Notes from my visit to a university robotics laboratory. They study how people and machines share heavy handling work, and they need one base for trials with test persons. It is one unit this year, with no series behind it.

They want a three-wheeled omnidirectional base that a person pushes by a handle. A computer steers the wheels but never drives the base along. It should feel like a free trolley, follow a set path, or slide along a wall that exists only in software.

It carries 90 kg, centred, on rigs drilled for M5 bolts. Steered to a standstill, it should not tip under a level push of 130 N on the handle, loaded or empty. A wheel must turn a quarter turn in 0.2 s, and keep turning the same way without ever unwinding.

At walking pace, 1.5 m/s, the base must measure its own travel and turning in steps under 0.1 mm, with nothing fitted in the room. The floor is dry tile, with edges up to 1 mm and dips and humps up to 3 mm. Feet will land on whatever sticks out low down: allow 200 N.

It must pass an 800 mm door in any heading, go under a bench with 350 mm clear height, and weigh under 20 kg so that two people can lift it.

Computer, amplifiers and supply stay in the laboratory's cabinet, which gives 24 V and about 170 W continuously. A cable of a few metres is accepted; it will be tugged with 100 N.

They supply the six-axis force sensor that goes under the handle: 75 mm across, 28 mm high, a 28 mm pilot recess in each face, eight M3 threads on 66 mm above, six M4 on 50 mm and a 3 mm radial slot below.

Working first time matters more than price. We are a jobbing machine shop with one machinist, and there is no money for moulds or dies.

# The design

**What one wheel has to carry**

At the limits, 90 kg of payload and 20 kg of base put 110 × 9.81 / 3 = 360 N on each wheel. A 130 N push at 280 mm height adds 130 × 280 / 457 = 80 N to the worst one, so I take 440 N. With a grip of 0.7, that wheel can also take about 310 N sideways at the floor. These two forces size the fork, spindle and bearings.

**How wide, and how high the handle**

The steering axes stand 305 mm from the centre, and round corner plates reach 368.5 mm. That makes a 737 mm circle, which passes the door in any heading. Going to the door's full 800 mm would move the axes out to 336 mm, and the empty base would still tip at about 100 N. Stopping the tipping by height alone would put the hand 196 mm above the floor, 13 mm over the frame, where the sensor has to be. So I keep 305 mm and set the ball's centre at 280 mm. The shortfall that this leaves when empty, 91 N against 130 N, must be made up in weight.

The frame is one 16 mm aluminium plate: a triangle with three 42 mm spokes. If the spokes carried the whole payload from the centre, 300 N × 254 mm = 76 N m would give 53 MPa at the innermost counterbored hole. 6061-T6 yields at about 240 MPa. Twelve M5 positions take the rigs: six enter threads in the corner plates, six take nuts.

**Steering without trail**

A caster with trail would let every side push turn the wheel against its motor. I put each wheel's contact directly under its steering axis. The motor then only scrubs the tyre: with a contact patch of about 6 mm radius, 0.7 × 440 × 2/3 × 6 mm = 1.2 N m.

A 40 W motor gives 0.13 N m at 3000 rpm. A 5:1 planetary stage and a 60:15 toothed belt make 20:1, so the wheel gets 2.6 N m, or 2.2 after losses, at 150 rpm, which is 900 degrees per second. A 20:1 gearbox on the steering axis would pass all its backlash to the wheel and take height from the payload. With the belt last, the gearbox's play reaches the wheel divided by four, and the motor hangs inboard under the plate.

The belt is drawn out with 130 N, about 68 N in each run. A peak of 6 N m needs 126 N of difference between the runs, so the slack one keeps about 5 N. The large pulley is screwed to the fork, so steering torque does not pass through the shaft. An encoder above the shaft reads the fork itself. Motor and encoder both stay on the frame; no wire crosses the joint, and it turns without end.

**A spindle with no play**

Two plain deep-groove bearings come with some clearance, which the hand would feel as a loose wall. I use a matched pair of 7004 angular-contact bearings, back to back, 21 mm between centres. The side force gives 310 × 160 mm = 50 N m, or about 2.5 kN on one bearing against 6.6 kN static. The 20 mm shaft sees 59 MPa; 42CrMo4, quenched and tempered, yields at about 750 MPa. Two spacers ground to one length keep the pair's own preload.

The wheel is a bought skate wheel, 72 × 24 mm, on two 608 bearings between 6 mm aluminium cheeks.

**Measuring the floor**

Counting turns of the load wheels would need wires across the endless joint, and those wheels scrub as they steer. Two separate measuring wheels cannot give two directions and a rotation. I use three steel wheels of 50 mm, each 245 mm out along its rod, rolling across the rod and sliding along it. An encoder with 3600 lines sits on each axle: 157 mm / 14,400 counts = 0.011 mm. At 1.5 m/s it sends 34 kHz, so a board on the column turns the signals into differential pairs for the long cable.

Each wheel hangs on a rocker that can rise 9 mm and drop 3.9 mm. The range is offset because the frame's centre may sink up to 2.9 mm under payload, if the spokes get no help from the sides. A leaf spring gives about 1.8 N at 76 mm from the pivot, or 2.7 N at the wheel; with the weight there, about 4 N presses on the floor. Bevels on the rim climb 1.4 mm sideways.

The rods are 12 mm steel. A foot at the tip gives 200 × 256 mm = 51 N m and 305 MPa, so I buy the 42CrMo4 quenched and tempered. The rod's plain end sits 26 mm deep in the lower hub, which keeps bending out of its M8 stud.

**Making one**

With one unit, everything but the circuit board is cut from plate, bar or strip, or bought. The frame is routed; plates, cheeks and blocks are milled flat, with inside corners for ordinary cutters; housings and shafts are turned. In each bearing housing, the seats for bearings and encoder are cut in one chucking. Only the shafts' bearing seats, the steering spacers, rods, axles and measuring wheels are ground. The clear acrylic belt flanges are laser cut.

**Cables**

Five cables run to the cabinet: three for motors, one for encoders, one for the force sensor. A 16 mm rubber-lined clip squeezes the 18 mm bundle and is screwed to a block on the column, so a tug does not reach the plugs.

**Assembly and service**

Bearings, spacers and nut go on the shaft, the shaft into its housing, the cap under it, and the housing under the corner plate. Pulley, fork and wheel follow, then bracket and motor. The motor slides in 7 mm for the belt, then is drawn out and locked. Column and modules go on the frame, then encoders, board, lower hub, rods and measuring units, and last the handle and cables. A wheel comes out after two nuts and its axle.

**Check against the brief**

Four changes named below are not in the model yet: weight against tipping when empty, more travel for the measuring wheels, leads out of the way of feet, and a delayed stop. All hold up its release: the first guards people, the second alters parts that would otherwise be cut twice, and the third keeps the leads from being crushed. The stop, which guards people too, holds it up until its open points are worked out.

- Payload 90 kg: frame, spindle and steering bearings hold. The skate wheel has no rating at 440 N: to be tested.
- 130 N push, loaded: met with 90 kg on board, tipping only at 107 × 9.81 × 152.5 / 280 = 572 N. Empty: missed. It starts to tip at 17 × 9.81 × 152.5 / 280 = 91 N, if the wheels do not slide first. From 8 kg of payload the tipping limit passes 130 N. With less than 11 kg on board, 11 kg of steel must be bolted to the frame, and taken off for lifting: 28 × 9.81 × 152.5 / 280 = 150 N. Its shape and its fastening beside a light rig have to be worked out.
- Quarter turn in 0.2 s: 0.1 s at full speed, plus starting and stopping; to be tested. Endless turning: met.
- Steps under 0.1 mm: met, 0.011 mm. Slip of the measuring wheels is to be tested.
- Tile edges of 1 mm: met by the measuring wheels' bevel, 1.4 mm high.
- Dips and humps of 3 mm: met one at a time. A dip takes 3 of 3.9 mm drop, a hump under full payload 2.9 + 3 = 5.9 of 6.7 mm rise. With the load wheels on humps and a measuring wheel in a dip, it needs 6 mm of drop or more and has 3.9 mm: missed there. With full payload, load wheels in dips and a hump under a measuring unit, it needs about 9 mm of rise, but the rocker's heel touches the floor after 6.7 mm: missed there too. The rods must sit higher, and so must the board and the cable clip, as the lower hub ends 3 mm under the board; the rockers' stop holes must be larger. How much, and with what spring, has to be worked out for the worst mix.
- Foot of 200 N: the rod holds. The lower hub has only 2 mm of aluminium above and below each socket, against about 3 kN: to be tested. The empty base lifts at about 125 N, or 207 N with the 11 kg of steel if the scales confirm the 17 kg, and settles on the rocker's heel. A foot on a measuring unit itself: to be tested. The leads on top of the rods, and the left motor's, which loops about 10 mm above the floor outside the frame, lie in its way and must be moved.
- Door: met, 737 mm. Bench: met, 303 mm.
- Under 20 kg: estimated at 17 kg without the 11 kg of steel, to be weighed. With it, 28 kg: missed; whether it may come off for lifting must be asked.
- 24 V, about 170 W: 172 W if all three motors run at rated load together. That is at the limit, to be tested. Peaks reach 20 A, or 480 W: if the cabinet's supply cannot give that briefly, the amplifiers must limit it.
- Cable tug of 100 N: the clip should hold about 130 N, to be tested.
- Force sensor: its pilots, threads and slot are all used.
- Free trolley, set path, software wall: not shown; the steering program has to be worked out and tried.
- Cost: not worked out.

Other trade-offs: a standing person must stoop to a ball at 280 mm. Rigs need feet over 51 mm high to clear the steering encoders, and an opening in the middle for the handle. Whether test persons can push so at walking pace, and whether the rigs suit, are open questions to the laboratory. There is no brake, so if the stop button cut the motors while the base moves, it would roll on the way its wheels point. The present circuit does just that. The button must first have the wheels steered to a standstill, and a delayed safety relay in the cabinet must cut the motors only then. Delay, stopping distance, tipping of tall rigs, a foot caught at a wheel that still steers, and a failed computer or supply have to be worked out.

design.py (build123d, millimetres) builds the pieces and their assembly, and ends with product, the parts list, where each made piece names the folder of its shop programs. Its other words: bodies: what moves as one, the first standing still; joins: how the copies of a body hold; joints: a tree, each at 0 in the pose drawn; stops: copies that meet at the end of a range; couples: gears, screws, belts and cables; rolls: how it runs on the floor; springs: their two ends; cables: drawn only; order: each copy with the way it comes from, and how far; show: about six seconds of the product at work; along: threaded on before the wire is fixed; carries: the load of its use; yearly: how many are made in a year; spec: the ratings, loads, sizes and flows of such a product; drives: what moves each axis; tools: tool points with their payload; tolerances: datums, sizes and fits that matter, by piece. Part 1 of 3:

FILE: design.py
"""A three-wheeled cobot: a person pushes it, three servomotors steer its wheels, three planimeter wheels measure its travel."""
import functools
import math

from build123d import *


# ---------------------------------------------------------------- layout
CORNERS = {"front": -90, "right": 30, "left": 150}  # direction of each steering module
AXLES = {"front": -42, "right": 204, "left": -102}  # direction of each wheel's axle, as parked
RODS = {"right": -30, "rear": 90, "left": 210}  # direction of each measuring rod
STEER_R = 305
LEAD_IN, SEAT_LEAD_IN = 0.5, 0.3  # chamfers on spigots and large seats; on small seats
FIT = 0.04  # clearance of a spigot, taken off the shaft
PIN_PRESS, PIN_SLIP = 0.02, 0.02  # a reamer so much under size holds a dowel; one so much over size lets it slide
PITCH = {2.5: 0.45, 3: 0.5, 4: 0.7, 5: 0.8, 6: 1, 8: 1.25, 20: 1}  # ISO threads; M20 is fine
CLEAR = {2.5: 2.9, 3: 3.4, 4: 4.5, 5: 5.5, 6: 6.6, 8: 9}  # clearance holes
SINK = {4: 8, 5: 9.5}  # counterbores
COUNTERSINK = {3: 6.8, 6: 13.5}  # for ISO 10642
CAP = {2.5: (4.5, 2), 3: (5.5, 2.5), 4: (7, 3), 5: (8.5, 4), 8: (13, 6)}  # ISO 4762: head, key
DRILL_POINT = 118
RELIEF = 2.15  # width of thread reliefs

# frame
FRAME_TOP, FRAME_T = 183, 16
FRAME_Z = FRAME_TOP - FRAME_T
SIDE_OUT, SIDE_IN, SPOKE_W = 139.5, 113, 42  # the sides' edges from the centre
HUB_D, DISC_D = 104, 89
WINDOW_TIP_R, NECK_R, ROOT_R = 5, 10, 3.5
HOLE_FIRST, HOLE_PITCH, HOLE_PAIR = 51, 38, 20  # rows of holes along each spoke
SIDE_HOLE_R, SIDE_HOLE_PITCH = 127, 117
SINK_DEPTH = 8
DISC_HOLE_R, HUB_HOLE_R, DOWEL_HOLE_D = 35, 25, 6.2
DOWEL_D, DOWEL_L = 6, 20  # clocks frame and housing on the corner plate, and frame and lower hub on the column

# corner plate and motor bracket
PLATE_T, PLATE_W, PLATE_BACK = 10, 127, 159  # back: from the steering axis
PLATE_Z = FRAME_Z - PLATE_T
TIE_HOLE_D, TIE_HOLE_X, TIE_HOLE_PITCH, TIE_HOLE_Y = 4.2, -51, 26, 51.5
BRACKET_X, BRACKET_L, BRACKET_W, BRACKET_H, BRACKET_T = -117, 76, 76, 48, 8
BRACKET_Y = (BRACKET_W - BRACKET_T) / 2
BRACKET_TOP_PITCH, BRACKET_FOOT_PITCH = 24, 52
BRACKET_SINK, BRACKET_THREAD = 4.5, 12
MOTOR_PLATE_T = 4
MOTOR_PLATE_Z = PLATE_Z - BRACKET_H - MOTOR_PLATE_T
BELT_SLACKEN, BELT_TAKE_UP = 7, 2  # the motor plate slides so far in, to take the belt over the flanges, and so far out

# bearing housing and steering shaft
HOUSING_D, HOUSING_TOP = 51, 215
BEARING_CAP_D, BEARING_CAP_Z, BEARING_CAP_T, BEARING_CAP_GAP = 60, 138, 3, 1  # the gap lets the cap clamp the outer rings
BEARING_CAP_SCREW_R, BEARING_CAP_THREAD = 25.5, 8
HOUSING_Z = BEARING_CAP_Z + BEARING_CAP_T + BEARING_CAP_GAP
HOUSING_FLANGE_D, HOUSING_FLANGE_T, HOUSING_SCREW_TURN = 84, 7, 22.5
STEER_BEARING = (20, 42, 12)  # 7004, a matched pair, back to back
STEER_SEAT_D = STEER_BEARING[0] + 0.011  # the upper limit of ISO 286 k5
STEER_BEARING_Z, SPACER_L = 144, 9  # both spacers are ground to one length, which keeps the pair's own preload
UPPER_BEARING_Z = STEER_BEARING_Z + STEER_BEARING[2] + SPACER_L
NUT_Z = UPPER_BEARING_Z + STEER_BEARING[2]
COLLAR_D, SHOULDER_D = 26, 36  # abutments of the inner and the outer rings
HOUSING_ROOF = 9
NUT_D, NUT_H, NUT_SLOT = 32, 6, (4, 2)  # KM4
STUB_D, STUB_L, COUPLING_FLAT, COUPLING_FLAT_L = 6, 5.5, 0.5, 5  # stub and encoder shaft have flats for the coupling's set screws
COUPLING_D, COUPLING_L, COUPLING_HUB, COUPLING_PLAY, TENON_W, TENON_H = 16, 19, 6, 0.5, 4, 2.5  # Oldham coupling
COUPLING_Z = NUT_Z + NUT_H + 1
SHAFT_PILOT, SHAFT_THREAD, SHAFT_FLAT, SHAFT_FLAT_L = 3.5, 20, 1, 8

# belt drive, tooth form 5M
BELT_PITCH, BELT_W, BELT_TEETH, BIG_TEETH, SMALL_TEETH = 5, 9, 88, 60, 15
BELT_BACK, BELT_LAND = 1.168, 0.572  # 5M: outside and inside the pitch line
BELT_TOOTH = [(0.58, 1.942), (1.069, 1.608), (1.436, 0.969), (1.6, 0)]  # 5M: half a tooth, along and deep
GROOVE_DEPTH, GROOVE_R, GROOVE_MOUTH = 2.16, 1.5, 3.4  # 5M pulley groove
BIG_R, SMALL_R = (n * BELT_PITCH / (2 * math.pi) for n in (BIG_TEETH, SMALL_TEETH))
PULLEY_Z, PULLEY_FACE = 111, 13
PULLEY_BOSS_D, PULLEY_BOSS_H, PULLEY_HUB_D, PULLEY_H = 74, 3, 54, 26
PULLEY_SCREW_Z = 21
BELT_Z = PULLEY_Z + PULLEY_FACE / 2
FLANGE_D, FLANGE_BORE, FLANGE_T, FLANGE_SCREW_R, FLANGE_SCREWS = 109, 75, 2, 42, 16
SMALL_FLANGE_D, SMALL_FLANGE_T, SMALL_FACE, SMALL_HUB_D, SMALL_HUB_L = 28, 1.5, 11, 17, 8
SHAFT_Z = PULLEY_Z - SHAFT_PILOT


def belt_centres():
    """The distance between the pulleys at which the belt is taut."""
    c = 100.0
    for _ in range(20):
        a = math.asin((BIG_R - SMALL_R) / c)
        c = (BELT_TEETH * BELT_PITCH - BIG_R * (math.pi + 2 * a) - SMALL_R * (math.pi - 2 * a)) / (2 * math.cos(a))
    return c


MOTOR_X = -belt_centres()

# servomotor
MOTOR_W, MOTOR_L, MOTOR_HEAD, MOTOR_WAIST, MOTOR_CORNER = 40, 77, 23, 21, 6
MOTOR_PILOT_D, MOTOR_PILOT_H, MOTOR_SCREW_PITCH, MOTOR_THREAD = 22, 4, 31, 7
MOTOR_SHAFT_D, MOTOR_SHAFT_L, MOTOR_FLAT = 8, 27, 0.5
MOTOR_TAIL_D, MOTOR_TAIL_L, MOTOR_LEAD_Z = 4, 19, 6  # the lead leaves the inner side, so far above the lower end
ARMATURE_D, ARMATURE_L, CARRIER_D, CARRIER_L, GEARBOX = 24, 38, 26, 8, 5

# fork and wheel
WHEEL_D, WHEEL_W, CORE_D = 72, 24, 42  # in-line skate wheel
AXLE_Z = WHEEL_D / 2
WHEEL_BEARING = (8, 22, 7)  # 608
FORK_GAP, CHEEK_T, CHEEK_W, CHEEK_BELOW, CHEEK_R = 42, 6, 50, 23, 22
CROWN_L, CROWN_H, CHANNEL_W, CHANNEL_H = 44, 25, 14, 14
CHEEK_SCREW_PITCH, CHEEK_SCREW_Z = 32, 93
CHEEK_PIN_D, CHEEK_PIN_L, CHEEK_PIN_Z = 4, 12, 104  # two dowels set each cheek on the crown
CROWN_SCREW_PITCH, CROWN_SINK, CROWN_THREAD = (28, 12), 10, 12
AXLE_L, AXLE_THREAD = 80, 14
SPACER_D, SPACER_BORE, SPACER_COLLAR_D, SPACER_COLLAR_L = 12, 8.1, 17, 4  # the collar centres the wheel spacer in the wheel's core
SPIGOT_D, SPIGOT_PRESS, SPACER_FLANGE_D, SPACER_FLANGE_T = 10, 0.03, 15, 2  # a side spacer is pressed into its cheek
WHEEL_PLAY = 0.05  # at each side of the wheel, until the axle nuts draw the cheeks in
WASHER = {3: (3.2, 7, 0.5), 4: (4.3, 9, 0.8), 5: (5.3, 10, 1), 8: (8.4, 16, 1.6)}  # ISO 7089
AXLE_NUT_H, AXLE_NUT_AF, AXLE_NUT_TOP = 6.8, 13, 9.2  # ISO 7040 M8

# encoders
ENCODER_D, ENCODER_H, ENCODER_FLANGE_D, ENCODER_FLANGE_T = 37, 18, 40, 3
ENCODER_BOX_W, ENCODER_BOX_L, ENCODER_SCREW_R, ENCODER_NOTCH_D, ENCODER_LEAD_Z = 22, 29, 16.5, 6, 9
ENCODER_EDGE, ENCODER_LID_L, ENCODER_LID_T = 0.6, 17, 0.5  # the lid of the cable box
ENCODER_PILOT_D, ENCODER_PILOT_H, ENCODER_SHAFT_D = 20, 2, 4
ENCODER_SHAFT_L = HOUSING_TOP - (COUPLING_Z + COUPLING_L - COUPLING_HUB)
CODE_DISC_D, CODE_DISC_Z = 22, 8
CODE_HUB_D, CODE_HUB_NOSE, CODE_HUB_SCREW = 12, 1.5, (120, 5.2)  # the set screw's direction and height
CODE_BASE_BORE, KEY_HOLE_D = 10.5, 4

# column, lower hub, rods
COLUMN_D, COLUMN_BORE, COLUMN_ROOF, COLUMN_FLAT = 80, 52, 16, 37  # inside and flat
COLUMN_PILOT_D, COLUMN_PILOT_H, COLUMN_SCREW_R, COLUMN_TOP_THREAD, COLUMN_FOOT_THREAD = 57, 3, 35, 9.5, 12
COLUMN_DOWEL_R, COLUMN_DOWEL_DEPTH = 34, 12  # in the foot; of the holes at both ends
POST_D, POST_H, POST_FLAT, POST_FLAT_L = 20, 38, 1, 18
ROD_Z, ROD_D, ROD_TIP, ROD_FLATS, ROD_FLAT_L = 27, 12, 355, 10, 14
ROD_SOCKET, ROD_STUD = 26, 14  # the socket takes the rod's bending, the stud only draws it in
LOWER_HUB_T, LOWER_HUB_TIP, LOWER_HUB_SIDE = 16, 99, 57
LOWER_HUB_SINK_D, LOWER_HUB_SINK = 9, 6
COLUMN_Z = ROD_Z + LOWER_HUB_T / 2
COLUMN_H = FRAME_Z - COLUMN_Z

# handle
ADAPTER_D, ADAPTER_H, ADAPTER_SCREW_Z, ADAPTER_SCREW_TURN = 35, 28, 11, -70
ADAPTER_FLANGE_D, ADAPTER_FLANGE_T = 62, 5
SENSOR_D, SENSOR_H, SENSOR_TOP_R, SENSOR_TURN, SENSOR_PLUG_TURN, SENSOR_PLUG_L = 75, 28, 33, -8, 145, 10
SENSOR_PILOT_D, SENSOR_PILOT_H, SENSOR_FOOT_R, SENSOR_THREAD = 28, 4, 25, 8
SENSOR_PIN_D, SENSOR_PIN_L, SENSOR_SLOT_L, SENSOR_PIN_TURN = 3, 8, 5, ADAPTER_SCREW_TURN + 180  # a dowel in the sensor's radial slot clocks it on its adapter
SENSOR_Z = FRAME_TOP + ADAPTER_H
HANDLE_PLATE_D, HANDLE_PLATE_T = 74, 4
HANDLE_PLATE_Z = SENSOR_Z + SENSOR_H
BALL_D, BALL_Z, NECK_D, NECK_FILLET, BALL_FOOT_D, BALL_FOOT_H = 46, 280, 12, 2, 38, 5
BALL_FOOT_Z = HANDLE_PLATE_Z + HANDLE_PLATE_T
BALL_THREAD = 11
BALL_PIN_D, BALL_PIN_L, BALL_PIN_R, BALL_PIN_HOLE = 3, 8, 10.5, (3.1, 3)  # the dowel that takes the hand's twist

# measuring unit: x across the rod, y up from the rod's axis, z outward along the rod
ROCKER_AT, ROCKER_T, CLAMP_T = 226, 13, 10
THRUST_BEARING = (12, 26, 9)  # 51101
INNER_CLAMP_AT = ROCKER_AT - THRUST_BEARING[2] - CLAMP_T
OUTER_CLAMP_AT = ROCKER_AT + ROCKER_T + THRUST_BEARING[2]
CLAMP_W, CLAMP_H, PINCH_X, SLIT = 34, 30, 11, 1
LEDGE_END, LEDGE_TOP, LEDGE_SCREW_X = -30, 4, -24
LEDGE_THREAD = 6.5
INSIDE_R = 3  # milled inside corners
MEASURE_X, MEASURE_D, MEASURE_W, MEASURE_GAP = 50, 50, 8, 2
MEASURE_Y = MEASURE_D / 2 - ROD_Z
MEASURE_RIM, MEASURE_HUB_D, MEASURE_WEB, MEASURE_HOLE_D, MEASURE_HOLE_R, MEASURE_FILLET = 3, 12, 3, 9, 14, 1
RIM_BEVEL, RIM_BEVEL_ANGLE = 2.5, 30  # the rim slides sideways over the edges of floor tiles
MEASURE_BEARING = (6, 15, 5)  # 696
MEASURE_COLLAR_D, MEASURE_LIP_D, MEASURE_TAIL, PRESS, SLIDE = 8, 12, 12, 0.02, 0.01
MEASURE_BEARING_AT, MEASURE_END_PLAY = 2, 0.1  # the encoder's pilot shares the bearings' bore and stops just short of them
ENCODER_TURN = 55
ROCKER_TOP, ROCKER_BOTTOM, ROCKER_BACK, ROCKER_STEP, ROCKER_NOSE_TOP = 20, -20, -21, 14, 16
ROCKER_SLOPE_FROM, ROCKER_NOSE, ROCKER_NOSE_H = 46, 70, 1
TAIL_END, TAIL_TOP, TAIL_SCREWS = -82, -2, (-72, -59)
HEEL_X, TAIL_BOTTOM = -4, -8  # the underside rises from a heel under the pivot, which grounds before tail and stop when a rod is trodden on
BUSH_D, BUSH_L = 14, 10
STOP_AT, STOP_PIN_D, STOP_PIN_L, STOP_HOLE_D = (-17, -9), 6, 24, 11
ROCK_BIAS = 3  # the hole is set off, so that the wheel rises 9 mm and drops 4; the payload takes up to 3 of the 9
ROCK = math.degrees(2 * math.asin((STOP_HOLE_D - STOP_PIN_D) / 4 / math.hypot(*STOP_AT)))
SPRING_BRACKET_T, SPRING_BRACKET_L, EAR_W = 6, 28, 12
LEAF_W, LEAF_T, LEAF_ROOT, LEAF_TIP, LEAF_KNEES = 12, 0.3, -18, -85, (-33, -68)
LEAF_ANGLE, LEAF_BEND_R, LEAF_SLOT, LEAF_SLOT_X, LEAF_CORNER = 5, 2, (9, 5.5), -77, 2
LEAF_PRELOAD = 14  # degrees more at the root when free, so that it still presses on the lower stop
LEAF_RISE = (LEAF_KNEES[0] - LEAF_KNEES[1]) * math.tan(math.radians(LEAF_ANGLE))
BUTTON_X, BUTTON_D, BUTTON_HEAD_D, BUTTON_HEAD_T = TAIL_END + EAR_W / 2, 5, 9, 1
BUTTON_L = LEAF_RISE + LEAF_T
LEAF_AT = OUTER_CLAMP_AT + CLAMP_T / 2

# wiring
BOARD_W, BOARD_H, BOARD_T, BOARD_Z, BOARD_HOLES, STANDOFF_L = 70, 86, 1.6, 81, (22, 54), 8
BOARD_Y, BOARD_CORNER = COLUMN_FLAT + STANDOFF_L, 2
SOCKET_X, SOCKET_ROWS = 28, (26, 4, -18)  # on the board
DSUB_FLANGE, DSUB_SHELL, DSUB_SCREW_PITCH, DSUB_BODY_H = (12.5, 53, 0.8), (9.2, 39.8, 6), 47.1, 6  # D-sub shell size 3, in the board's middle
HOOD, HOOD_EAR_T, HOOD_EXIT = (15, 40, 30), 5, 20  # its side-entry hood; the exit from the mating face
CLIP_X, CLIP_Z = 3, 134  # the P-clip that takes the tether's pull
CLIP_BLOCK_X, CLIP_BLOCK_W, CLIP_BLOCK_H = (-14, 28), 16, 34  # stands on the column, above the board
CLIP_BLOCK_SCREW_PITCH, CLIP_BLOCK_SINK, CLIP_THREAD = 14, 19, 16
INLINE_FROM, INLINE_JOINT, INLINE_TO, INLINE_W, INLINE_H = 52, 74, 116, 30, 10  # connector under each spoke
INLINE_NOSE = 9
SPOKE_TIE_AT, ROD_TIES_AT, MOTOR_TIE_Z = 88, (107, 195), 74
LEAD_TIE, TETHER_TIE = (2.5, 1, (4.7, 5, 3.6)), (4.8, 1.3, (7.9, 8, 5.6))  # width, thickness, head
LEAD_D, MOTOR_LEAD_D, MOTOR_CABLE_D, SIGNAL_D, SENSOR_LEAD_D, GROMMET_L = 3, 5, 6, 10, 4, 1.5
WRAP_D, WRAP_T, WRAP_PITCH = 20, 0.8, 8
BUNDLE_D = 18  # over the tether's five cables where nothing squeezes them

UP = (Align.CENTER, Align.CENTER, Align.MIN)
DOWN = (Align.CENTER, Align.CENTER, Align.MAX)


# ---------------------------------------------------------------- helpers
def polar(r, angle):
    return r * math.cos(math.radians(angle)), r * math.sin(math.radians(angle))


def ring_of(r, count, start=0):
    return [polar(r, start + 360 * k / count) for k in range(count)]


def grid(pitch_x, pitch_y, x=0, y=0):
    return [(x + i * pitch_x / 2, y + j * pitch_y / 2) for i in (-1, 1) for j in (-1, 1)]


def turned_to(points, angle):
    c, s = polar(1, angle)
    return [(x * c - y * s, x * s + y * c) for x, y in points]


def chamfered(profile):
    """(radius, z) corners of a turned section given as (diameter, z) or (diameter, z, chamfer)."""
    corners, out = [Vector(p[0] / 2, p[1]) for p in profile], []
    for k, (p, here) in enumerate(zip(profile, corners)):
        near = (corners[k - 1], corners[(k + 1) % len(corners)])
        out += [here + (other - here).normalized() * p[2] for other in near] if len(p) > 2 else [here]
    return [(v.X, v.Y) for v in out]


def half_section(profile):
    return Plane.XZ * Face(Wire.make_polygon(chamfered(profile)))


def sleeve(bore, outside, length, edge=0.2):
    return [(bore, 0, edge), (outside, 0, edge), (outside, length, edge), (bore, length, edge)]


def tap_drill(d):
    return 6.8 if d == 8 else round(d - PITCH[d], 2)


def drill_depth(d, thread):
    """Full-diameter depth of the tap drill under a blind thread."""
    return math.ceil(thread + 2 * PITCH[d])


def drill_point(d):
    return d / 2 / math.tan(math.radians(DRILL_POINT / 2))


def tapped(d, thread):
    """A blind tapped hole, from z = 0 downward."""
    core, deep = tap_drill(d), drill_depth(d, thread)
    return Solid.revolve(half_section([(0, 0), (d, 0), (d, -thread), (core, -thread), (core, -deep), (0, -deep - drill_point(core))]), 360, Axis.Z)


def dowel_seat(d, depth):
    """A blind hole that is reamed to hold a dowel of size d, from z = 0 downward."""
    return Solid.revolve(half_section([(0, 0), (d - PIN_PRESS, 0), (d - PIN_PRESS, -depth), (0, -depth - drill_point(d))]), 360, Axis.Z)


def facing(point, way):
    """A place at point whose z axis looks that way."""
    return Location(Plane(origin=point, z_dir=way))


def radial(r, angle, z):
    return facing((*polar(r, angle), z), (*polar(1, angle), 0))


def round_off(sketch, points, radius):
    """Fillets the sketch's corners that lie nearest to the points."""
    fillet([sketch.vertices().sort_by_distance((*p, 0))[0] for p in points], radius)


# ---------------------------------------------------------------- hole patterns
PAIR_HOLES = [(HOLE_FIRST + k * HOLE_PITCH - STEER_R, side * HOLE_PAIR / 2) for k in (3, 4, 5) for side in (-1, 1)]
PLATE_SCREWS = PAIR_HOLES + ring_of(DISC_HOLE_R, 4, 45)  # frame to corner plate, about the steering axis
HOUSING_SCREWS = ring_of(DISC_HOLE_R, 4, HOUSING_SCREW_TURN)
BEARING_CAP_SCREWS = ring_of(BEARING_CAP_SCREW_R, 4, HOUSING_SCREW_TURN + 45)
DOWEL_AT = (-DISC_HOLE_R, 0)
TIE_HOLES = grid(TIE_HOLE_PITCH, 2 * TIE_HOLE_Y, TIE_HOLE_X)
BRACKET_TOP_SCREWS = grid(BRACKET_TOP_PITCH, 2 * BRACKET_Y, BRACKET_X)
BRACKET_FOOT_SCREWS = grid(BRACKET_FOOT_PITCH, 2 * BRACKET_Y, BRACKET_X)
MOTOR_SCREWS = grid(MOTOR_SCREW_PITCH, MOTOR_SCREW_PITCH)
FLANGE_HOLES = ring_of(FLANGE_SCREW_R, FLANGE_SCREWS)
CROWN_SCREWS = grid(*CROWN_SCREW_PITCH)
ENCODER_SCREWS = ring_of(ENCODER_SCREW_R, 3, 60)  # the cable box points along +x
HOUSING_ENCODER_SCREWS = turned_to(ENCODER_SCREWS, 180)
ROCKER_ENCODER_SCREWS = [(MEASURE_X + x, MEASURE_Y + y) for x, y in turned_to(ENCODER_SCREWS, ENCODER_TURN)]
COLUMN_TOP_SCREWS = ring_of(HUB_HOLE_R, 3, RODS["rear"])
COLUMN_FOOT_SCREWS = ring_of(COLUMN_SCREW_R, 3, CORNERS["front"])
COLUMN_TOP_DOWEL, *HUB_SPARE_HOLES = ring_of(HUB_HOLE_R, 3, CORNERS["front"])
COLUMN_FOOT_DOWEL = polar(COLUMN_DOWEL_R, RODS["right"])
SENSOR_TOP_SCREWS = ring_of(SENSOR_TOP_R, 8)
SENSOR_FOOT_SCREWS = ring_of(SENSOR_FOOT_R, 6, ADAPTER_SCREW_TURN + 30)
SENSOR_DOWEL = polar(SENSOR_FOOT_R, SENSOR_PIN_TURN)
STANDOFFS = grid(*BOARD_HOLES)
DSUB_SCREWS = [(0, side * DSUB_SCREW_PITCH / 2) for side in (-1, 1)]
CLIP_BLOCK_SCREWS = [(side * CLIP_BLOCK_SCREW_PITCH / 2, 0) for side in (-1, 1)]
STOP_HOLE_AT = turned_to([STOP_AT], -ROCK_BIAS)[0]


def at_corners(points):
    """Points given about one steering axis, at all three corners."""
    return [p for a in CORNERS.values() for p in turned_to([(x + STEER_R, y) for x, y in points], a)]


# A payload is held by twelve M5 bolts: six go into the corner plates' threads, six take nuts under the sides and the spokes.
PAYLOAD_HOLES = (ring_of(HOLE_FIRST + 2 * HOLE_PITCH, 3, CORNERS["front"])
                 + [p for a in RODS.values() for p in turned_to([(SIDE_HOLE_R, k * SIDE_HOLE_PITCH) for k in (-1, 0, 1)], a)])
PAYLOAD_THREADS = [(x - STEER_R, y) for side in (-1, 1) for x, y in turned_to([(SIDE_HOLE_R, side * SIDE_HOLE_PITCH)], -side * 60)]
SPOKE_SPARE_HOLES = [polar(HOLE_FIRST + k * HOLE_PITCH, a) for a in CORNERS.values() for k in (0, 1)]  # the connectors lie under these
FRAME_SUNK_HOLES = PAYLOAD_HOLES + SPOKE_SPARE_HOLES + at_corners(PLATE_SCREWS) + COLUMN_TOP_SCREWS
FRAME_DOWEL_HOLES = at_corners(ring_of(DISC_HOLE_R, 4)) + HUB_SPARE_HOLES


# ---------------------------------------------------------------- frame and centre
def make_frame():
    with BuildPart() as frame:
        with BuildSketch() as plan:
            RegularPolygon(SIDE_OUT, 3, major_radius=False, rotation=CORNERS["front"])
            RegularPolygon(SIDE_IN, 3, major_radius=False, rotation=CORNERS["front"], mode=Mode.SUBTRACT)
            with PolarLocations(STEER_R / 2, 3, CORNERS["front"]):
                Rectangle(STEER_R, SPOKE_W)
            with PolarLocations(STEER_R, 3, CORNERS["front"]):
                Circle(DISC_D / 2)
            Circle(HUB_D / 2)
            along = lambda r: at_corners([(r - STEER_R, side * SPOKE_W / 2) for side in (-1, 1)])
            round_off(plan, along(2 * SIDE_IN - SPOKE_W / 2 * math.sqrt(3)), WINDOW_TIP_R)
            round_off(plan, along(2 * SIDE_OUT - SPOKE_W / 2 * math.sqrt(3)) + along(STEER_R - math.sqrt(DISC_D ** 2 - SPOKE_W ** 2) / 2), NECK_R)
            round_off(plan, along(math.sqrt(HUB_D ** 2 - SPOKE_W ** 2) / 2), ROOT_R)
        extrude(amount=FRAME_T)
        with Locations((0, 0, FRAME_T)):
            with Locations(*FRAME_SUNK_HOLES):
                CounterBoreHole(CLEAR[5] / 2, SINK[5] / 2, SINK_DEPTH)
            with Locations(*FRAME_DOWEL_HOLES):
                Hole(DOWEL_HOLE_D / 2)
            with Locations(COLUMN_TOP_DOWEL):
                Hole((DOWEL_D + PIN_SLIP) / 2)
            with Locations(*at_corners([(0, 0)])):
                Hole(HOUSING_D / 2)
            Hole(POST_D / 2)
    return frame.part


COLUMN = [(0, COLUMN_H - COLUMN_ROOF), (COLUMN_BORE, COLUMN_H - COLUMN_ROOF), (COLUMN_BORE, -COLUMN_PILOT_H),
          (COLUMN_PILOT_D - FIT, -COLUMN_PILOT_H, LEAD_IN), (COLUMN_PILOT_D - FIT, 0), (COLUMN_D, 0, LEAD_IN), (COLUMN_D, COLUMN_H, LEAD_IN),
          (POST_D - FIT, COLUMN_H), (POST_D - FIT, COLUMN_H + POST_H, 2 * LEAD_IN), (0, COLUMN_H + POST_H)]
COLUMN_BOARD_HOLES = [(x, BOARD_Z - COLUMN_Z + z) for x, z in STANDOFFS]
COLUMN_CLIP_HOLES = [(x, CLIP_Z - COLUMN_Z) for x, _ in CLIP_BLOCK_SCREWS]
STANDOFF_THREAD = 7


def make_column():
    with BuildPart() as column:
        revolve(half_section(COLUMN), Axis.Z)
        with Locations((0, COLUMN_FLAT, 0)):  # seat of the board's standoffs and of the clip block
            Box(COLUMN_D, COLUMN_D, COLUMN_H, align=(Align.CENTER, Align.MIN, Align.MIN), mode=Mode.SUBTRACT)
        with Locations(radial(POST_D / 2 - POST_FLAT, ADAPTER_SCREW_TURN, COLUMN_H + POST_H)):  # flat for the adapter's set screw
            Box(2 * POST_FLAT_L, 2 * POST_FLAT_L, POST_D, align=UP, mode=Mode.SUBTRACT)
        with Locations(*[(x, y, COLUMN_H) for x, y in COLUMN_TOP_SCREWS]):
            add(tapped(5, COLUMN_TOP_THREAD), mode=Mode.SUBTRACT)
        with Locations(*[facing((x, y, 0), (0, 0, -1)) for x, y in COLUMN_FOOT_SCREWS]):
            add(tapped(5, COLUMN_FOOT_THREAD), mode=Mode.SUBTRACT)
        with Locations(*[facing((x, COLUMN_FLAT, z), (0, 1, 0)) for x, z in COLUMN_BOARD_HOLES]):
            add(tapped(3, STANDOFF_THREAD), mode=Mode.SUBTRACT)
        with Locations(*[facing((x, COLUMN_FLAT, z), (0, 1, 0)) for x, z in COLUMN_CLIP_HOLES]):
            Hole(5 / 2, COLUMN_FLAT)
        with Locations((*COLUMN_TOP_DOWEL, COLUMN_H), facing((*COLUMN_FOOT_DOWEL, 0), (0, 0, -1))):
            add(dowel_seat(DOWEL_D, COLUMN_DOWEL_DEPTH), mode=Mode.SUBTRACT)
    return column.part


ROD_ROOT, ROD_THREAD = LOWER_HUB_TIP - ROD_SOCKET, ROD_STUD + 2


def make_lower_hub():
    """z = 0 is the rods' level."""
    with BuildPart() as hub:
        with BuildSketch():
            RegularPolygon(LOWER_HUB_SIDE, 3, major_radius=False, rotation=RODS["rear"])
            RegularPolygon(LOWER_HUB_TIP, 3, major_radius=False, rotation=CORNERS["front"], mode=Mode.INTERSECT)
            Circle(COLUMN_PILOT_D / 2, mode=Mode.SUBTRACT)
        extrude(amount=LOWER_HUB_T / 2, both=True)
        chamfer(hub.edges().filter_by(GeomType.CIRCLE), LEAD_IN)
        with Locations(*[facing((x, y, -LOWER_HUB_T / 2), (0, 0, -1)) for x, y in COLUMN_FOOT_SCREWS]):
            CounterBoreHole(CLEAR[5] / 2, LOWER_HUB_SINK_D / 2, LOWER_HUB_SINK)
        with Locations(COLUMN_FOOT_DOWEL):
            Hole((DOWEL_D + PIN_SLIP) / 2)
        with Locations(*[radial(LOWER_HUB_TIP, a, 0) for a in RODS.values()]):
            CounterSinkHole(ROD_D / 2, ROD_D / 2 + SEAT_LEAD_IN, ROD_SOCKET, 90)
        with Locations(*[radial(ROD_ROOT, a, 0) for a in RODS.values()]):
            add(tapped(8, ROD_THREAD), mode=Mode.SUBTRACT)
    return hub.part


ROD_L = ROD_TIP - ROD_ROOT
M8_RELIEF_D = 6.2
ROD = [(0, -ROD_STUD), (8, -ROD_STUD, 0.9), (8, -RELIEF), (M8_RELIEF_D, -RELIEF), (M8_RELIEF_D, 0),
       (ROD_D - FIT, 0, LEAD_IN), (ROD_D - FIT, ROD_L, LEAD_IN), (0, ROD_L)]


def make_rod():
    with BuildPart() as rod:
        revolve(half_section(ROD), Axis.Z)
        with Locations(*[(0, side * (ROD_FLATS + ROD_D) / 2, ROD_L) for side in (-1, 1)]):  # spanner flats
            Box(2 * ROD_D, ROD_D, ROD_FLAT_L, align=DOWN, mode=Mode.SUBTRACT)
    return rod.part


ADAPTER = [(POST_D, 0, LEAD_IN), (ADAPTER_D, 0, LEAD_IN), (ADAPTER_D, ADAPTER_H - ADAPTER_FLANGE_T), (ADAPTER_FLANGE_D, ADAPTER_H - ADAPTER_FLANGE_T, LEAD_IN),
           (ADAPTER_FLANGE_D, ADAPTER_H, LEAD_IN), (SENSOR_PILOT_D - FIT, ADAPTER_H), (SENSOR_PILOT_D - FIT, ADAPTER_H + SENSOR_PILOT_H - 1, LEAD_IN),
           (POST_D, ADAPTER_H + SENSOR_PILOT_H - 1)]


def make_sensor_adapter():
    with BuildPart() as adapter:
        revolve(half_section(ADAPTER), Axis.Z)
        with Locations(*[(x, y, ADAPTER_H) for x, y in SENSOR_FOOT_SCREWS]):
            Hole(CLEAR[4] / 2)
        with Locations((*SENSOR_DOWEL, ADAPTER_H)):
            Hole((SENSOR_PIN_D - PIN_PRESS) / 2)
        with Locations(radial(0, ADAPTER_SCREW_TURN, ADAPTER_SCREW_Z)):
            Cylinder(6 / 2, ADAPTER_D, align=UP, mode=Mode.SUBTRACT)
    return adapter.part


HANDLE_PILOT_Z = 1 - SENSOR_PILOT_H
HANDLE_PLATE = [(COUNTERSINK[6], HANDLE_PILOT_Z), (SENSOR_PILOT_D - FIT, HANDLE_PILOT_Z, LEAD_IN), (SENSOR_PILOT_D - FIT, 0), (HANDLE_PLATE_D, 0, SEAT_LEAD_IN),
                (HANDLE_PLATE_D, HANDLE_PLATE_T, SEAT_LEAD_IN), (CLEAR[6], HANDLE_PLATE_T), (CLEAR[6], HANDLE_PILOT_Z + (COUNTERSINK[6] - CLEAR[6]) / 2)]


def make_handle_plate():
    with BuildPart() as plate:
        revolve(half_section(HANDLE_PLATE), Axis.Z)
        with Locations(*[(x, y, HANDLE_PLATE_T) for x, y in SENSOR_TOP_SCREWS]):
            Hole(CLEAR[3] / 2)
        with Locations((BALL_PIN_R, 0, HANDLE_PLATE_T)):
            Hole((BALL_PIN_D - PIN_PRESS) / 2)
    return plate.part


BALL_UP = BALL_Z - BALL_FOOT_Z
BALL_STEM = [(0, 0), (BALL_FOOT_D, 0, LEAD_IN), (BALL_FOOT_D, BALL_FOOT_H, LEAD_IN), (NECK_D, BALL_FOOT_H), (NECK_D, BALL_UP), (0, BALL_UP)]


def make_ball_handle():
    with BuildPart() as handle:
        revolve(half_section(BALL_STEM), Axis.Z)
        with Locations((0, 0, BALL_UP)):
            Sphere(BALL_D / 2)
        fillet(handle.edges().filter_by(GeomType.CIRCLE).filter_by(lambda e: abs(e.radius - NECK_D / 2) < 0.01), NECK_FILLET)
        with Locations(facing((0, 0, 0), (0, 0, -1))):
            add(tapped(6, BALL_THREAD), mode=Mode.SUBTRACT)
        with Locations((BALL_PIN_R, 0, 0)):
            Cylinder(BALL_PIN_HOLE[0] / 2, BALL_PIN_HOLE[1], align=UP, mode=Mode.SUBTRACT)
    return handle.part


# ---------------------------------------------------------------- steering module: the steering axis is z, +x points outward
def make_corner_plate():
    with BuildPart() as plate:
        with BuildSketch():
            Circle(PLATE_W / 2)
            Rectangle(PLATE_BACK, PLATE_W, align=(Align.MAX, Align.CENTER))
            Circle(HOUSING_D / 2, mode=Mode.SUBTRACT)
        extrude(amount=PLATE_T)
        chamfer(plate.edges().filter_by(GeomType.CIRCLE).filter_by(lambda e: e.radius < HOUSING_D), LEAD_IN)
        with Locations((0, 0, PLATE_T)):
            with Locations(*PLATE_SCREWS, *HOUSING_SCREWS, *PAYLOAD_THREADS):
                Hole(5 / 2)
            with Locations(DOWEL_AT):
                Hole((DOWEL_D - PIN_PRESS) / 2)
            with Locations(*TIE_HOLES):
                Hole(TIE_HOLE_D / 2)
            with Locations(*BRACKET_TOP_SCREWS):
                CounterBoreHole(CLEAR[4] / 2, SINK[4] / 2, BRACKET_SINK)
    return plate.part


HOUSING_H = HOUSING_TOP - HOUSING_Z
HOUSING_SEAT = PLATE_Z - HOUSING_Z  # the flange's upper face
HOUSING = [(STEER_BEARING[1], 0, LEAD_IN), (BEARING_CAP_D, 0, LEAD_IN), (BEARING_CAP_D, HOUSING_SEAT - HOUSING_FLANGE_T),
           (HOUSING_FLANGE_D, HOUSING_SEAT - HOUSING_FLANGE_T, LEAD_IN), (HOUSING_FLANGE_D, HOUSING_SEAT, LEAD_IN), (HOUSING_D - FIT, HOUSING_SEAT),
           (HOUSING_D - FIT, HOUSING_H, 2 * LEAD_IN), (ENCODER_PILOT_D, HOUSING_H, LEAD_IN), (ENCODER_PILOT_D, HOUSING_H - HOUSING_ROOF),
           (SHOULDER_D, HOUSING_H - HOUSING_ROOF), (SHOULDER_D, NUT_Z - HOUSING_Z), (STEER_BEARING[1], NUT_Z - HOUSING_Z)]


def make_bearing_housing():
    with BuildPart() as housing:
        revolve(half_section(HOUSING), Axis.Z)
        with Locations(*[facing((x, y, 0), (0, 0, -1)) for x, y in BEARING_CAP_SCREWS]):
            add(tapped(3, BEARING_CAP_THREAD), mode=Mode.SUBTRACT)
        with Locations((0, 0, HOUSING_SEAT)):
            with Locations(*HOUSING_SCREWS):
                Hole(CLEAR[5] / 2)
            with Locations(DOWEL_AT):
                Hole(DOWEL_HOLE_D / 2)
        with Locations(*[(x, y, HOUSING_H) for x, y in HOUSING_ENCODER_SCREWS]):
            Cylinder(2.5 / 2, HOUSING_ROOF, align=DOWN, mode=Mode.SUBTRACT)
    return housing.part


RING_FIT = 0.1  # clearance of what only abuts a bearing's ring
BEARING_CAP_H = STEER_BEARING_Z - BEARING_CAP_Z
BEARING_CAP = [(SHOULDER_D, 0), (BEARING_CAP_D, 0, SEAT_LEAD_IN), (BEARING_CAP_D, BEARING_CAP_T, SEAT_LEAD_IN), (STEER_BEARING[1] - RING_FIT, BEARING_CAP_T),
               (STEER_BEARING[1] - RING_FIT, BEARING_CAP_H, SEAT_LEAD_IN), (SHOULDER_D, BEARING_CAP_H, SEAT_LEAD_IN)]


def make_bearing_cap():
    with BuildPart() as cap:
        revolve(half_section(BEARING_CAP), Axis.Z)
        with Locations(*[facing((x, y, 0), (0, 0, -1)) for x, y in BEARING_CAP_SCREWS]):
            CounterSinkHole(CLEAR[3] / 2, COUNTERSINK[3] / 2, counter_sink_angle=90)
    return cap.part


SHAFT_COLLAR = (PULLEY_Z + PULLEY_H - SHAFT_Z, STEER_BEARING_Z - SHAFT_Z)
SHAFT_RELIEF, SHAFT_RELIEF_D = NUT_Z - 1 - SHAFT_Z, 18.4
SHAFT_STUB = COUPLING_Z - SHAFT_Z
SHAFT_L = SHAFT_STUB + STUB_L
SHAFT_FLAT_AT = PULLEY_Z + PULLEY_SCREW_Z - SHAFT_Z
SHAFT = [(0, 0), (STEER_BEARING[0] - FIT / 2, 0, LEAD_IN), (STEER_BEARING[0] - FIT / 2, SHAFT_COLLAR[0]), (COLLAR_D, SHAFT_COLLAR[0], 0.3), (COLLAR_D, SHAFT_COLLAR[1], 0.3),
         (STEER_SEAT_D, SHAFT_COLLAR[1]), (STEER_SEAT_D, SHAFT_RELIEF), (SHAFT_RELIEF_D, SHAFT_RELIEF), (SHAFT_RELIEF_D, SHAFT_RELIEF + RELIEF),
         (STEER_BEARING[0], SHAFT_RELIEF + RELIEF), (STEER_BEARING[0], SHAFT_STUB, 0.7), (STUB_D - FIT / 2, SHAFT_STUB), (STUB_D - FIT / 2, SHAFT_L, LEAD_IN), (0, SHAFT_L)]


def coupling_flat(d, end):
    """What the flat for a set screw takes off the +x side of a shaft's end."""
    return Pos(d / 2 - COUPLING_FLAT, 0, end) * Box(d, d, 2 * COUPLING_FLAT_L, align=(Align.MIN, Align.CENTER, Align.CENTER), mode=Mode.PRIVATE)


def make_steering_shaft():
    with BuildPart() as shaft:
        revolve(half_section(SHAFT), Axis.Z)
        with Locations((STEER_BEARING[0] / 2 - SHAFT_FLAT, 0, SHAFT_FLAT_AT)):
            Box(COLLAR_D, COLLAR_D, SHAFT_FLAT_L, align=(Align.MIN, Align.CENTER, Align.CENTER), mode=Mode.SUBTRACT)
        add(coupling_flat(STUB_D, SHAFT_L), mode=Mode.SUBTRACT)
        with Locations(facing((0, 0, 0), (0, 0, -1))):
            add(tapped(8, SHAFT_THREAD), mode=Mode.SUBTRACT)
    return shaft.part


INNER_SPACER = sleeve(STEER_BEARING[0] + RING_FIT, COLLAR_D, SPACER_L)
OUTER_SPACER = sleeve(SHOULDER_D, STEER_BEARING[1] - RING_FIT, SPACER_L)
WHEEL_SPACER_L, SIDE_SPACER_L, SPIGOT_L = WHEEL_W - 2 * WHEEL_BEARING[2], (FORK_GAP - WHEEL_W) / 2 - WHEEL_PLAY, CHEEK_T - LEAD_IN
SPACER_COLLAR = [(WHEEL_SPACER_L + side * SPACER_COLLAR_L) / 2 for side in (-1, 1)]
WHEEL_SPACER = [(SPACER_BORE, 0, SEAT_LEAD_IN), (SPACER_D, 0, SEAT_LEAD_IN), (SPACER_D, SPACER_COLLAR[0]), (SPACER_COLLAR_D, SPACER_COLLAR[0], SEAT_LEAD_IN),
                (SPACER_COLLAR_D, SPACER_COLLAR[1], SEAT_LEAD_IN), (SPACER_D, SPACER_COLLAR[1]), (SPACER_D, WHEEL_SPACER_L, SEAT_LEAD_IN), (SPACER_BORE, WHEEL_SPACER_L, SEAT_LEAD_IN)]
SIDE_SPACER = [(WHEEL_BEARING[0], 0, SEAT_LEAD_IN), (SPACER_D, 0, SEAT_LEAD_IN), (SPACER_D, SIDE_SPACER_L - SPACER_FLANGE_T), (SPACER_FLANGE_D, SIDE_SPACER_L - SPACER_FLANGE_T, SEAT_LEAD_IN),
               (SPACER_FLANGE_D, SIDE_SPACER_L, SEAT_LEAD_IN), (SPIGOT_D + SPIGOT_PRESS, SIDE_SPACER_L), (SPIGOT_D + SPIGOT_PRESS, SIDE_SPACER_L + SPIGOT_L, SEAT_LEAD_IN),
               (WHEEL_BEARING[0], SIDE_SPACER_L + SPIGOT_L, SEAT_LEAD_IN)]


def revolved(profile):
    with BuildPart() as piece:
        revolve(half_section(profile), Axis.Z)
    return piece.part


def make_inner_spacer():
    return revolved(INNER_SPACER)


def make_outer_spacer():
    return revolved(OUTER_SPACER)


def make_wheel_spacer():
    return revolved(WHEEL_SPACER)


def make_side_spacer():
    return revolved(SIDE_SPACER)


def belt_groove(pitch_r):
    """One 5M groove, on the +x side of a pulley."""
    tip = pitch_r - BELT_LAND
    centre = tip - GROOVE_DEPTH + GROOVE_R
    with BuildSketch(mode=Mode.PRIVATE) as groove:
        with BuildLine():
            ThreePointArc((centre, GROOVE_R), (centre - GROOVE_R, 0), (centre, -GROOVE_R))
            Polyline((centre, -GROOVE_R), (tip, -GROOVE_MOUTH / 2), (tip + 1, -GROOVE_MOUTH / 2), (tip + 1, GROOVE_MOUTH / 2), (tip, GROOVE_MOUTH / 2), (centre, GROOVE_R))
        make_face()
    return groove.sketch


PULLEY_D = 2 * (BIG_R - BELT_LAND)
PULLEY = [(STEER_BEARING[0], 0, LEAD_IN), (PULLEY_D, 0), (PULLEY_D, PULLEY_FACE), (PULLEY_BOSS_D, PULLEY_FACE), (PULLEY_BOSS_D, PULLEY_FACE + PULLEY_BOSS_H, LEAD_IN),
          (PULLEY_HUB_D, PULLEY_FACE + PULLEY_BOSS_H), (PULLEY_HUB_D, PULLEY_H, LEAD_IN), (STEER_BEARING[0], PULLEY_H, LEAD_IN)]


def make_steering_pulley():
    groove = belt_groove(BIG_R)
    with BuildPart() as pulley:
        revolve(half_section(PULLEY), Axis.Z)
        with BuildSketch():
            with PolarLocations(0, BIG_TEETH):
                add(groove)
            with Locations(*FLANGE_HOLES):
                Circle(3 / 2)
        extrude(amount=PULLEY_FACE, mode=Mode.SUBTRACT)
        with Locations(*[facing((x, y, 0), (0, 0, -1)) for x, y in CROWN_SCREWS]):
            add(tapped(5, CROWN_THREAD), mode=Mode.SUBTRACT)
        with Locations(radial(0, 0, PULLEY_SCREW_Z)):
            Cylinder(5 / 2, PULLEY_HUB_D, align=UP, mode=Mode.SUBTRACT)
    return pulley.part


def make_belt_flange():
    with BuildPart() as flange:
        with BuildSketch():
            Circle(FLANGE_D / 2)
            Circle(FLANGE_BORE / 2, mode=Mode.SUBTRACT)
            with Locations(*FLANGE_HOLES):
                Circle(CLEAR[3] / 2, mode=Mode.SUBTRACT)
        extrude(amount=FLANGE_T)
    return flange.part


CROWN_RECESS = SHAFT_PILOT + 0.5
CROWN_SIDE_HOLES = [(side * CHEEK_SCREW_PITCH / 2, CHEEK_SCREW_Z - PULLEY_Z) for side in (-1, 1)]
CROWN_PINS = [((side * FORK_GAP / 2, y, CHEEK_PIN_Z - PULLEY_Z), (side, 0, 0)) for side in (-1, 1) for y, _ in CROWN_SIDE_HOLES]  # mouth, and the way it looks
CROWN_PIN_DEPTH = CHEEK_PIN_L - CHEEK_T + 1.5


def make_fork_crown():
    """z = 0 is the face on the pulley; the axle lies along x."""
    with BuildPart() as crown:
        Box(FORK_GAP, CROWN_L, CROWN_H, align=DOWN)
        with Locations((0, 0, -CROWN_H)):
            Box(CHANNEL_W, CROWN_L, CHANNEL_H, align=UP, mode=Mode.SUBTRACT)
        CounterBoreHole(CLEAR[8] / 2, STEER_BEARING[0] / 2, CROWN_RECESS)
        with Locations(*[facing((x, y, -CROWN_H), (0, 0, -1)) for x, y in CROWN_SCREWS]):
            CounterBoreHole(CLEAR[5] / 2, SINK[5] / 2, CROWN_SINK)
        with Locations(*[facing((FORK_GAP / 2, y, z), (1, 0, 0)) for y, z in CROWN_SIDE_HOLES]):
            Hole(5 / 2)
        with Locations(*[facing(*pin) for pin in CROWN_PINS]):
            add(dowel_seat(CHEEK_PIN_D, CROWN_PIN_DEPTH), mode=Mode.SUBTRACT)
    return crown.part


CHEEK_HOLES = [(side * CHEEK_SCREW_PITCH / 2, CHEEK_SCREW_Z - AXLE_Z) for side in (-1, 1)]
CHEEK_PINS = [(x, CHEEK_PIN_Z - AXLE_Z) for x, _ in CHEEK_HOLES]


def make_fork_cheek():
    """The axle is z, and y points up."""
    with BuildPart() as cheek:
        with BuildSketch() as side:
            with Locations((0, -CHEEK_BELOW)):
                Rectangle(CHEEK_W, PULLEY_Z - AXLE_Z + CHEEK_BELOW, align=(Align.CENTER, Align.MIN))
            fillet(side.vertices().group_by(Axis.Y)[0], CHEEK_R)
        extrude(amount=CHEEK_T)
        with Locations(facing((0, 0, 0), (0, 0, -1))):
            CounterSinkHole(SPIGOT_D / 2, SPIGOT_D / 2 + SEAT_LEAD_IN, counter_sink_angle=90)
        with Locations(*CHEEK_HOLES):
            Hole(CLEAR[5] / 2)
        with Locations(*CHEEK_PINS):
            Hole((CHEEK_PIN_D - PIN_PRESS) / 2)
    return cheek.part


AXLE = [(0, -AXLE_L / 2), (WHEEL_BEARING[0] - FIT, -AXLE_L / 2, 0.9), (WHEEL_BEARING[0] - FIT, AXLE_L / 2, 0.9), (0, AXLE_L / 2)]


def make_axle():
    return revolved(AXLE)


def make_bracket_side():
    with BuildPart() as side:
        Box(BRACKET_L, BRACKET_T, BRACKET_H, align=UP)
        with Locations(*[(k * BRACKET_TOP_PITCH / 2, 0, BRACKET_H) for k in (-1, 1)], *[facing((k * BRACKET_FOOT_PITCH / 2, 0, 0), (0, 0, -1)) for k in (-1, 1)]):
            add(tapped(4, BRACKET_THREAD), mode=Mode.SUBTRACT)
    return side.part


MOTOR_PLATE_SLOTS = [(x - MOTOR_X + (BELT_TAKE_UP - BELT_SLACKEN) / 2, y) for x, y in BRACKET_FOOT_SCREWS]
MOTOR_PILOT_ROOM = 0.2  # round the motor's pilot


def make_motor_plate():
    """The motor's axis is z."""
    with BuildPart() as plate:
        with BuildSketch():
            with Locations((BRACKET_X - MOTOR_X, 0)):
                Rectangle(BRACKET_L, BRACKET_W)
            Circle((MOTOR_PILOT_D + MOTOR_PILOT_ROOM) / 2, mode=Mode.SUBTRACT)
            with Locations(*MOTOR_PLATE_SLOTS):
                SlotCenterToCenter(BELT_SLACKEN + BELT_TAKE_UP, CLEAR[4], mode=Mode.SUBTRACT)
        extrude(amount=MOTOR_PLATE_T)
        with Locations(*[(x, y, MOTOR_PLATE_T) for x, y in MOTOR_SCREWS]):
            CounterSinkHole(CLEAR[3] / 2, COUNTERSINK[3] / 2, counter_sink_angle=90)
    return plate.part


# ---------------------------------------------------------------- measuring unit
def clamp_block(outer):
    with BuildPart() as clamp:
        with BuildSketch() as side:
            Rectangle(CLAMP_W, CLAMP_H)
            if outer:  # the ledge that holds the leaf spring and the stop pin
                with Locations((LEDGE_END, LEDGE_TOP)):
                    Rectangle(-LEDGE_END, LEDGE_TOP + CLAMP_H / 2, align=(Align.MIN, Align.MAX))
                with Locations((-CLAMP_W / 2, LEDGE_TOP)):
                    Rectangle(INSIDE_R, CLAMP_H, align=(Align.MIN, Align.MIN), mode=Mode.SUBTRACT)
                round_off(side, [(INSIDE_R - CLAMP_W / 2, LEDGE_TOP)], INSIDE_R)
                with Locations(STOP_AT):
                    Circle((STOP_PIN_D - PIN_PRESS) / 2, mode=Mode.SUBTRACT)
            Circle(ROD_D / 2, mode=Mode.SUBTRACT)
            Rectangle(CLAMP_W, SLIT, align=(Align.MIN, Align.CENTER), mode=Mode.SUBTRACT)
        extrude(amount=CLAMP_T)
        with Locations(facing((PINCH_X, 0, CLAMP_T / 2), (0, 1, 0))):
            Cylinder(CLEAR[4] / 2, CLAMP_H, align=UP, mode=Mode.SUBTRACT)
            Cylinder(4 / 2, CLAMP_H, align=DOWN, mode=Mode.SUBTRACT)
        if outer:
            with Locations(facing((LEDGE_SCREW_X, LEDGE_TOP, CLAMP_T / 2), (0, 1, 0))):
                add(tapped(3, LEDGE_THREAD), mode=Mode.SUBTRACT)
    return clamp.part


def make_inner_clamp():
    return clamp_block(False)


def make_outer_clamp():
    return clamp_block(True)


ROCKER_SEAT = MEASURE_BEARING_AT + 2 * MEASURE_BEARING[2]

def make_rocker():
    with BuildPart() as rocker:
        with BuildSketch() as side:
            Polygon((TAIL_END, TAIL_BOTTOM), (HEEL_X, ROCKER_BOTTOM), (ROCKER_NOSE, ROCKER_BOTTOM), (ROCKER_NOSE, ROCKER_NOSE_H), (ROCKER_SLOPE_FROM, ROCKER_NOSE_TOP), (ROCKER_STEP, ROCKER_NOSE_TOP),
                    (ROCKER_STEP, ROCKER_TOP), (ROCKER_BACK, ROCKER_TOP), (ROCKER_BACK, TAIL_TOP), (TAIL_END, TAIL_TOP), align=None)
            round_off(side, [(ROCKER_STEP, ROCKER_NOSE_TOP), (ROCKER_BACK, TAIL_TOP)], INSIDE_R)
        extrude(amount=ROCKER_T)
        Hole(BUSH_D / 2)
        with Locations(STOP_HOLE_AT):
            Hole(STOP_HOLE_D / 2)
        with Locations(*ROCKER_ENCODER_SCREWS):
            Hole(2.5 / 2)
        with Locations(facing((MEASURE_X, MEASURE_Y, 0), (0, 0, -1))):
            CounterBoreHole(MEASURE_LIP_D / 2, MEASURE_BEARING[1] / 2, ROCKER_SEAT)
        mouths = rocker.edges().filter_by(GeomType.CIRCLE)
        chamfer(mouths.filter_by(lambda e: abs(e.radius - BUSH_D / 2) < 0.01) + mouths.group_by(Axis.Z)[0].filter_by(lambda e: abs(e.radius - MEASURE_BEARING[1] / 2) < 0.01), SEAT_LEAD_IN)
        with Locations(*[facing((x, TAIL_TOP, ROCKER_T / 2), (0, 1, 0)) for x in TAIL_SCREWS]):
            Hole(3 / 2)
    return rocker.part


EAR_Y = ROCKER_AT + ROCKER_T / 2 - LEAF_AT


def make_spring_bracket():
    """Lies on the rocker's tail: z is up, and -y runs outward along the rod."""
    with BuildPart() as bracket:
        with BuildSketch() as plan:
            with Locations((TAIL_END, ROCKER_T / 2)):
                Rectangle(SPRING_BRACKET_L, ROCKER_T, align=(Align.MIN, Align.MAX))
                Rectangle(EAR_W, (ROCKER_T + CLAMP_T) / 2 - EAR_Y, align=(Align.MIN, Align.MAX))
            round_off(plan, [(TAIL_END + EAR_W, -ROCKER_T / 2)], INSIDE_R)
        extrude(amount=SPRING_BRACKET_T)
        with Locations(*[(x, 0) for x in TAIL_SCREWS]):
            Hole(CLEAR[3] / 2)
        with Locations((BUTTON_X, EAR_Y)):
            Hole(3 / 2)
    return bracket.part


def make_leaf_spring():
    """As fitted: z = 0 is the root's underside."""
    half = LEAF_T / 2
    with BuildPart() as leaf:
        with BuildSketch(Plane.XZ):
            with BuildLine():
                FilletPolyline((LEAF_ROOT, half), (LEAF_KNEES[0], half), (LEAF_KNEES[1], half + LEAF_RISE), (LEAF_TIP, half + LEAF_RISE), radius=LEAF_BEND_R + half)
            trace(line_width=LEAF_T)
        extrude(amount=LEAF_W / 2, both=True)
        fillet(leaf.edges().filter_by(Axis.Z).group_by(Axis.X)[0], LEAF_CORNER)
        with BuildSketch():
            with Locations((LEDGE_SCREW_X, 0)):
                Circle(CLEAR[3] / 2)
            with Locations((LEAF_SLOT_X, 0)):
                SlotOverall(*LEAF_SLOT)
        extrude(amount=2 * BUTTON_L, mode=Mode.SUBTRACT)
    return leaf.part


BUTTON = [(3.2, 0), (BUTTON_D, 0, 0.2), (BUTTON_D, BUTTON_L), (BUTTON_HEAD_D, BUTTON_L), (BUTTON_HEAD_D, BUTTON_L + BUTTON_HEAD_T), (3.2, BUTTON_L + BUTTON_HEAD_T)]


def make_spring_button():
    return revolved(BUTTON)


RIM_EDGE_D = MEASURE_D - 2 * RIM_BEVEL * math.tan(math.radians(RIM_BEVEL_ANGLE))
MEASURE_WHEEL = [(MEASURE_BEARING[0], 0, LEAD_IN), (RIM_EDGE_D, 0), (MEASURE_D, RIM_BEVEL), (MEASURE_D, MEASURE_W - RIM_BEVEL), (RIM_EDGE_D, MEASURE_W), (MEASURE_BEARING[0], MEASURE_W, LEAD_IN)]
MEASURE_HOLES = ring_of(MEASURE_HOLE_R, 6)


def make_measuring_wheel():
    with BuildPart() as wheel:
        revolve(half_section(MEASURE_WHEEL), Axis.Z)
        with BuildSketch(Plane.XY.offset(MEASURE_WEB)):
            Circle(MEASURE_D / 2 - MEASURE_RIM)
            Circle(MEASURE_HUB_D / 2, mode=Mode.SUBTRACT)
        extrude(amount=MEASURE_W, mode=Mode.SUBTRACT)
        fillet(wheel.edges().filter_by(GeomType.CIRCLE).filter_by_position(Axis.Z, MEASURE_WEB - 0.1, MEASURE_WEB + 0.1), MEASURE_FILLET)
        with Locations(*MEASURE_HOLES):
            Hole(MEASURE_HOLE_D / 2)
    return wheel.part


MEASURE_WHEEL_AT = ROCKER_T + MEASURE_GAP  # from the rocker's inner face
MEASURE_AXLE = [(0, -MEASURE_TAIL), (MEASURE_BEARING[0] - SLIDE, -MEASURE_TAIL, LEAD_IN), (MEASURE_BEARING[0] - SLIDE, ROCKER_SEAT), (MEASURE_COLLAR_D, ROCKER_SEAT), (MEASURE_COLLAR_D, MEASURE_WHEEL_AT),
                (MEASURE_BEARING[0] + PRESS, MEASURE_WHEEL_AT), (MEASURE_BEARING[0] + PRESS, MEASURE_WHEEL_AT + MEASURE_W, LEAD_IN), (0, MEASURE_WHEEL_AT + MEASURE_W)]


def make_measuring_axle():
    return revolved(MEASURE_AXLE)


# ---------------------------------------------------------------- board and clip block
def make_clip_block():
    """z = 0 is the face on the column."""
    with BuildPart() as block:
        with Locations((sum(CLIP_BLOCK_X) / 2, 0, 0)):
            Box(CLIP_BLOCK_X[1] - CLIP_BLOCK_X[0], CLIP_BLOCK_W, CLIP_BLOCK_H, align=UP)
        with Locations((0, 0, CLIP_BLOCK_H)):
            with Locations(*CLIP_BLOCK_SCREWS):
                CounterBoreHole(CLEAR[5] / 2, SINK[5] / 2, CLIP_BLOCK_SINK)
            with Locations((CLIP_X + P_CLIP_HX, 0)):
                add(tapped(5, CLIP_THREAD), mode=Mode.SUBTRACT)
    return block.part


def make_encoder_board():
    with BuildPart() as board:
        with BuildSketch():
            RectangleRounded(BOARD_W, BOARD_H, BOARD_CORNER)
            with Locations(*STANDOFFS, *DSUB_SCREWS):
                Circle(3.2 / 2, mode=Mode.SUBTRACT)
        extrude(amount=BOARD_T)
    return board.part


# ---------------------------------------------------------------- bought: fasteners and bearings
def hexagon(across_flats):
    return RegularPolygon(across_flats / 2, 6, major_radius=False, mode=Mode.PRIVATE)
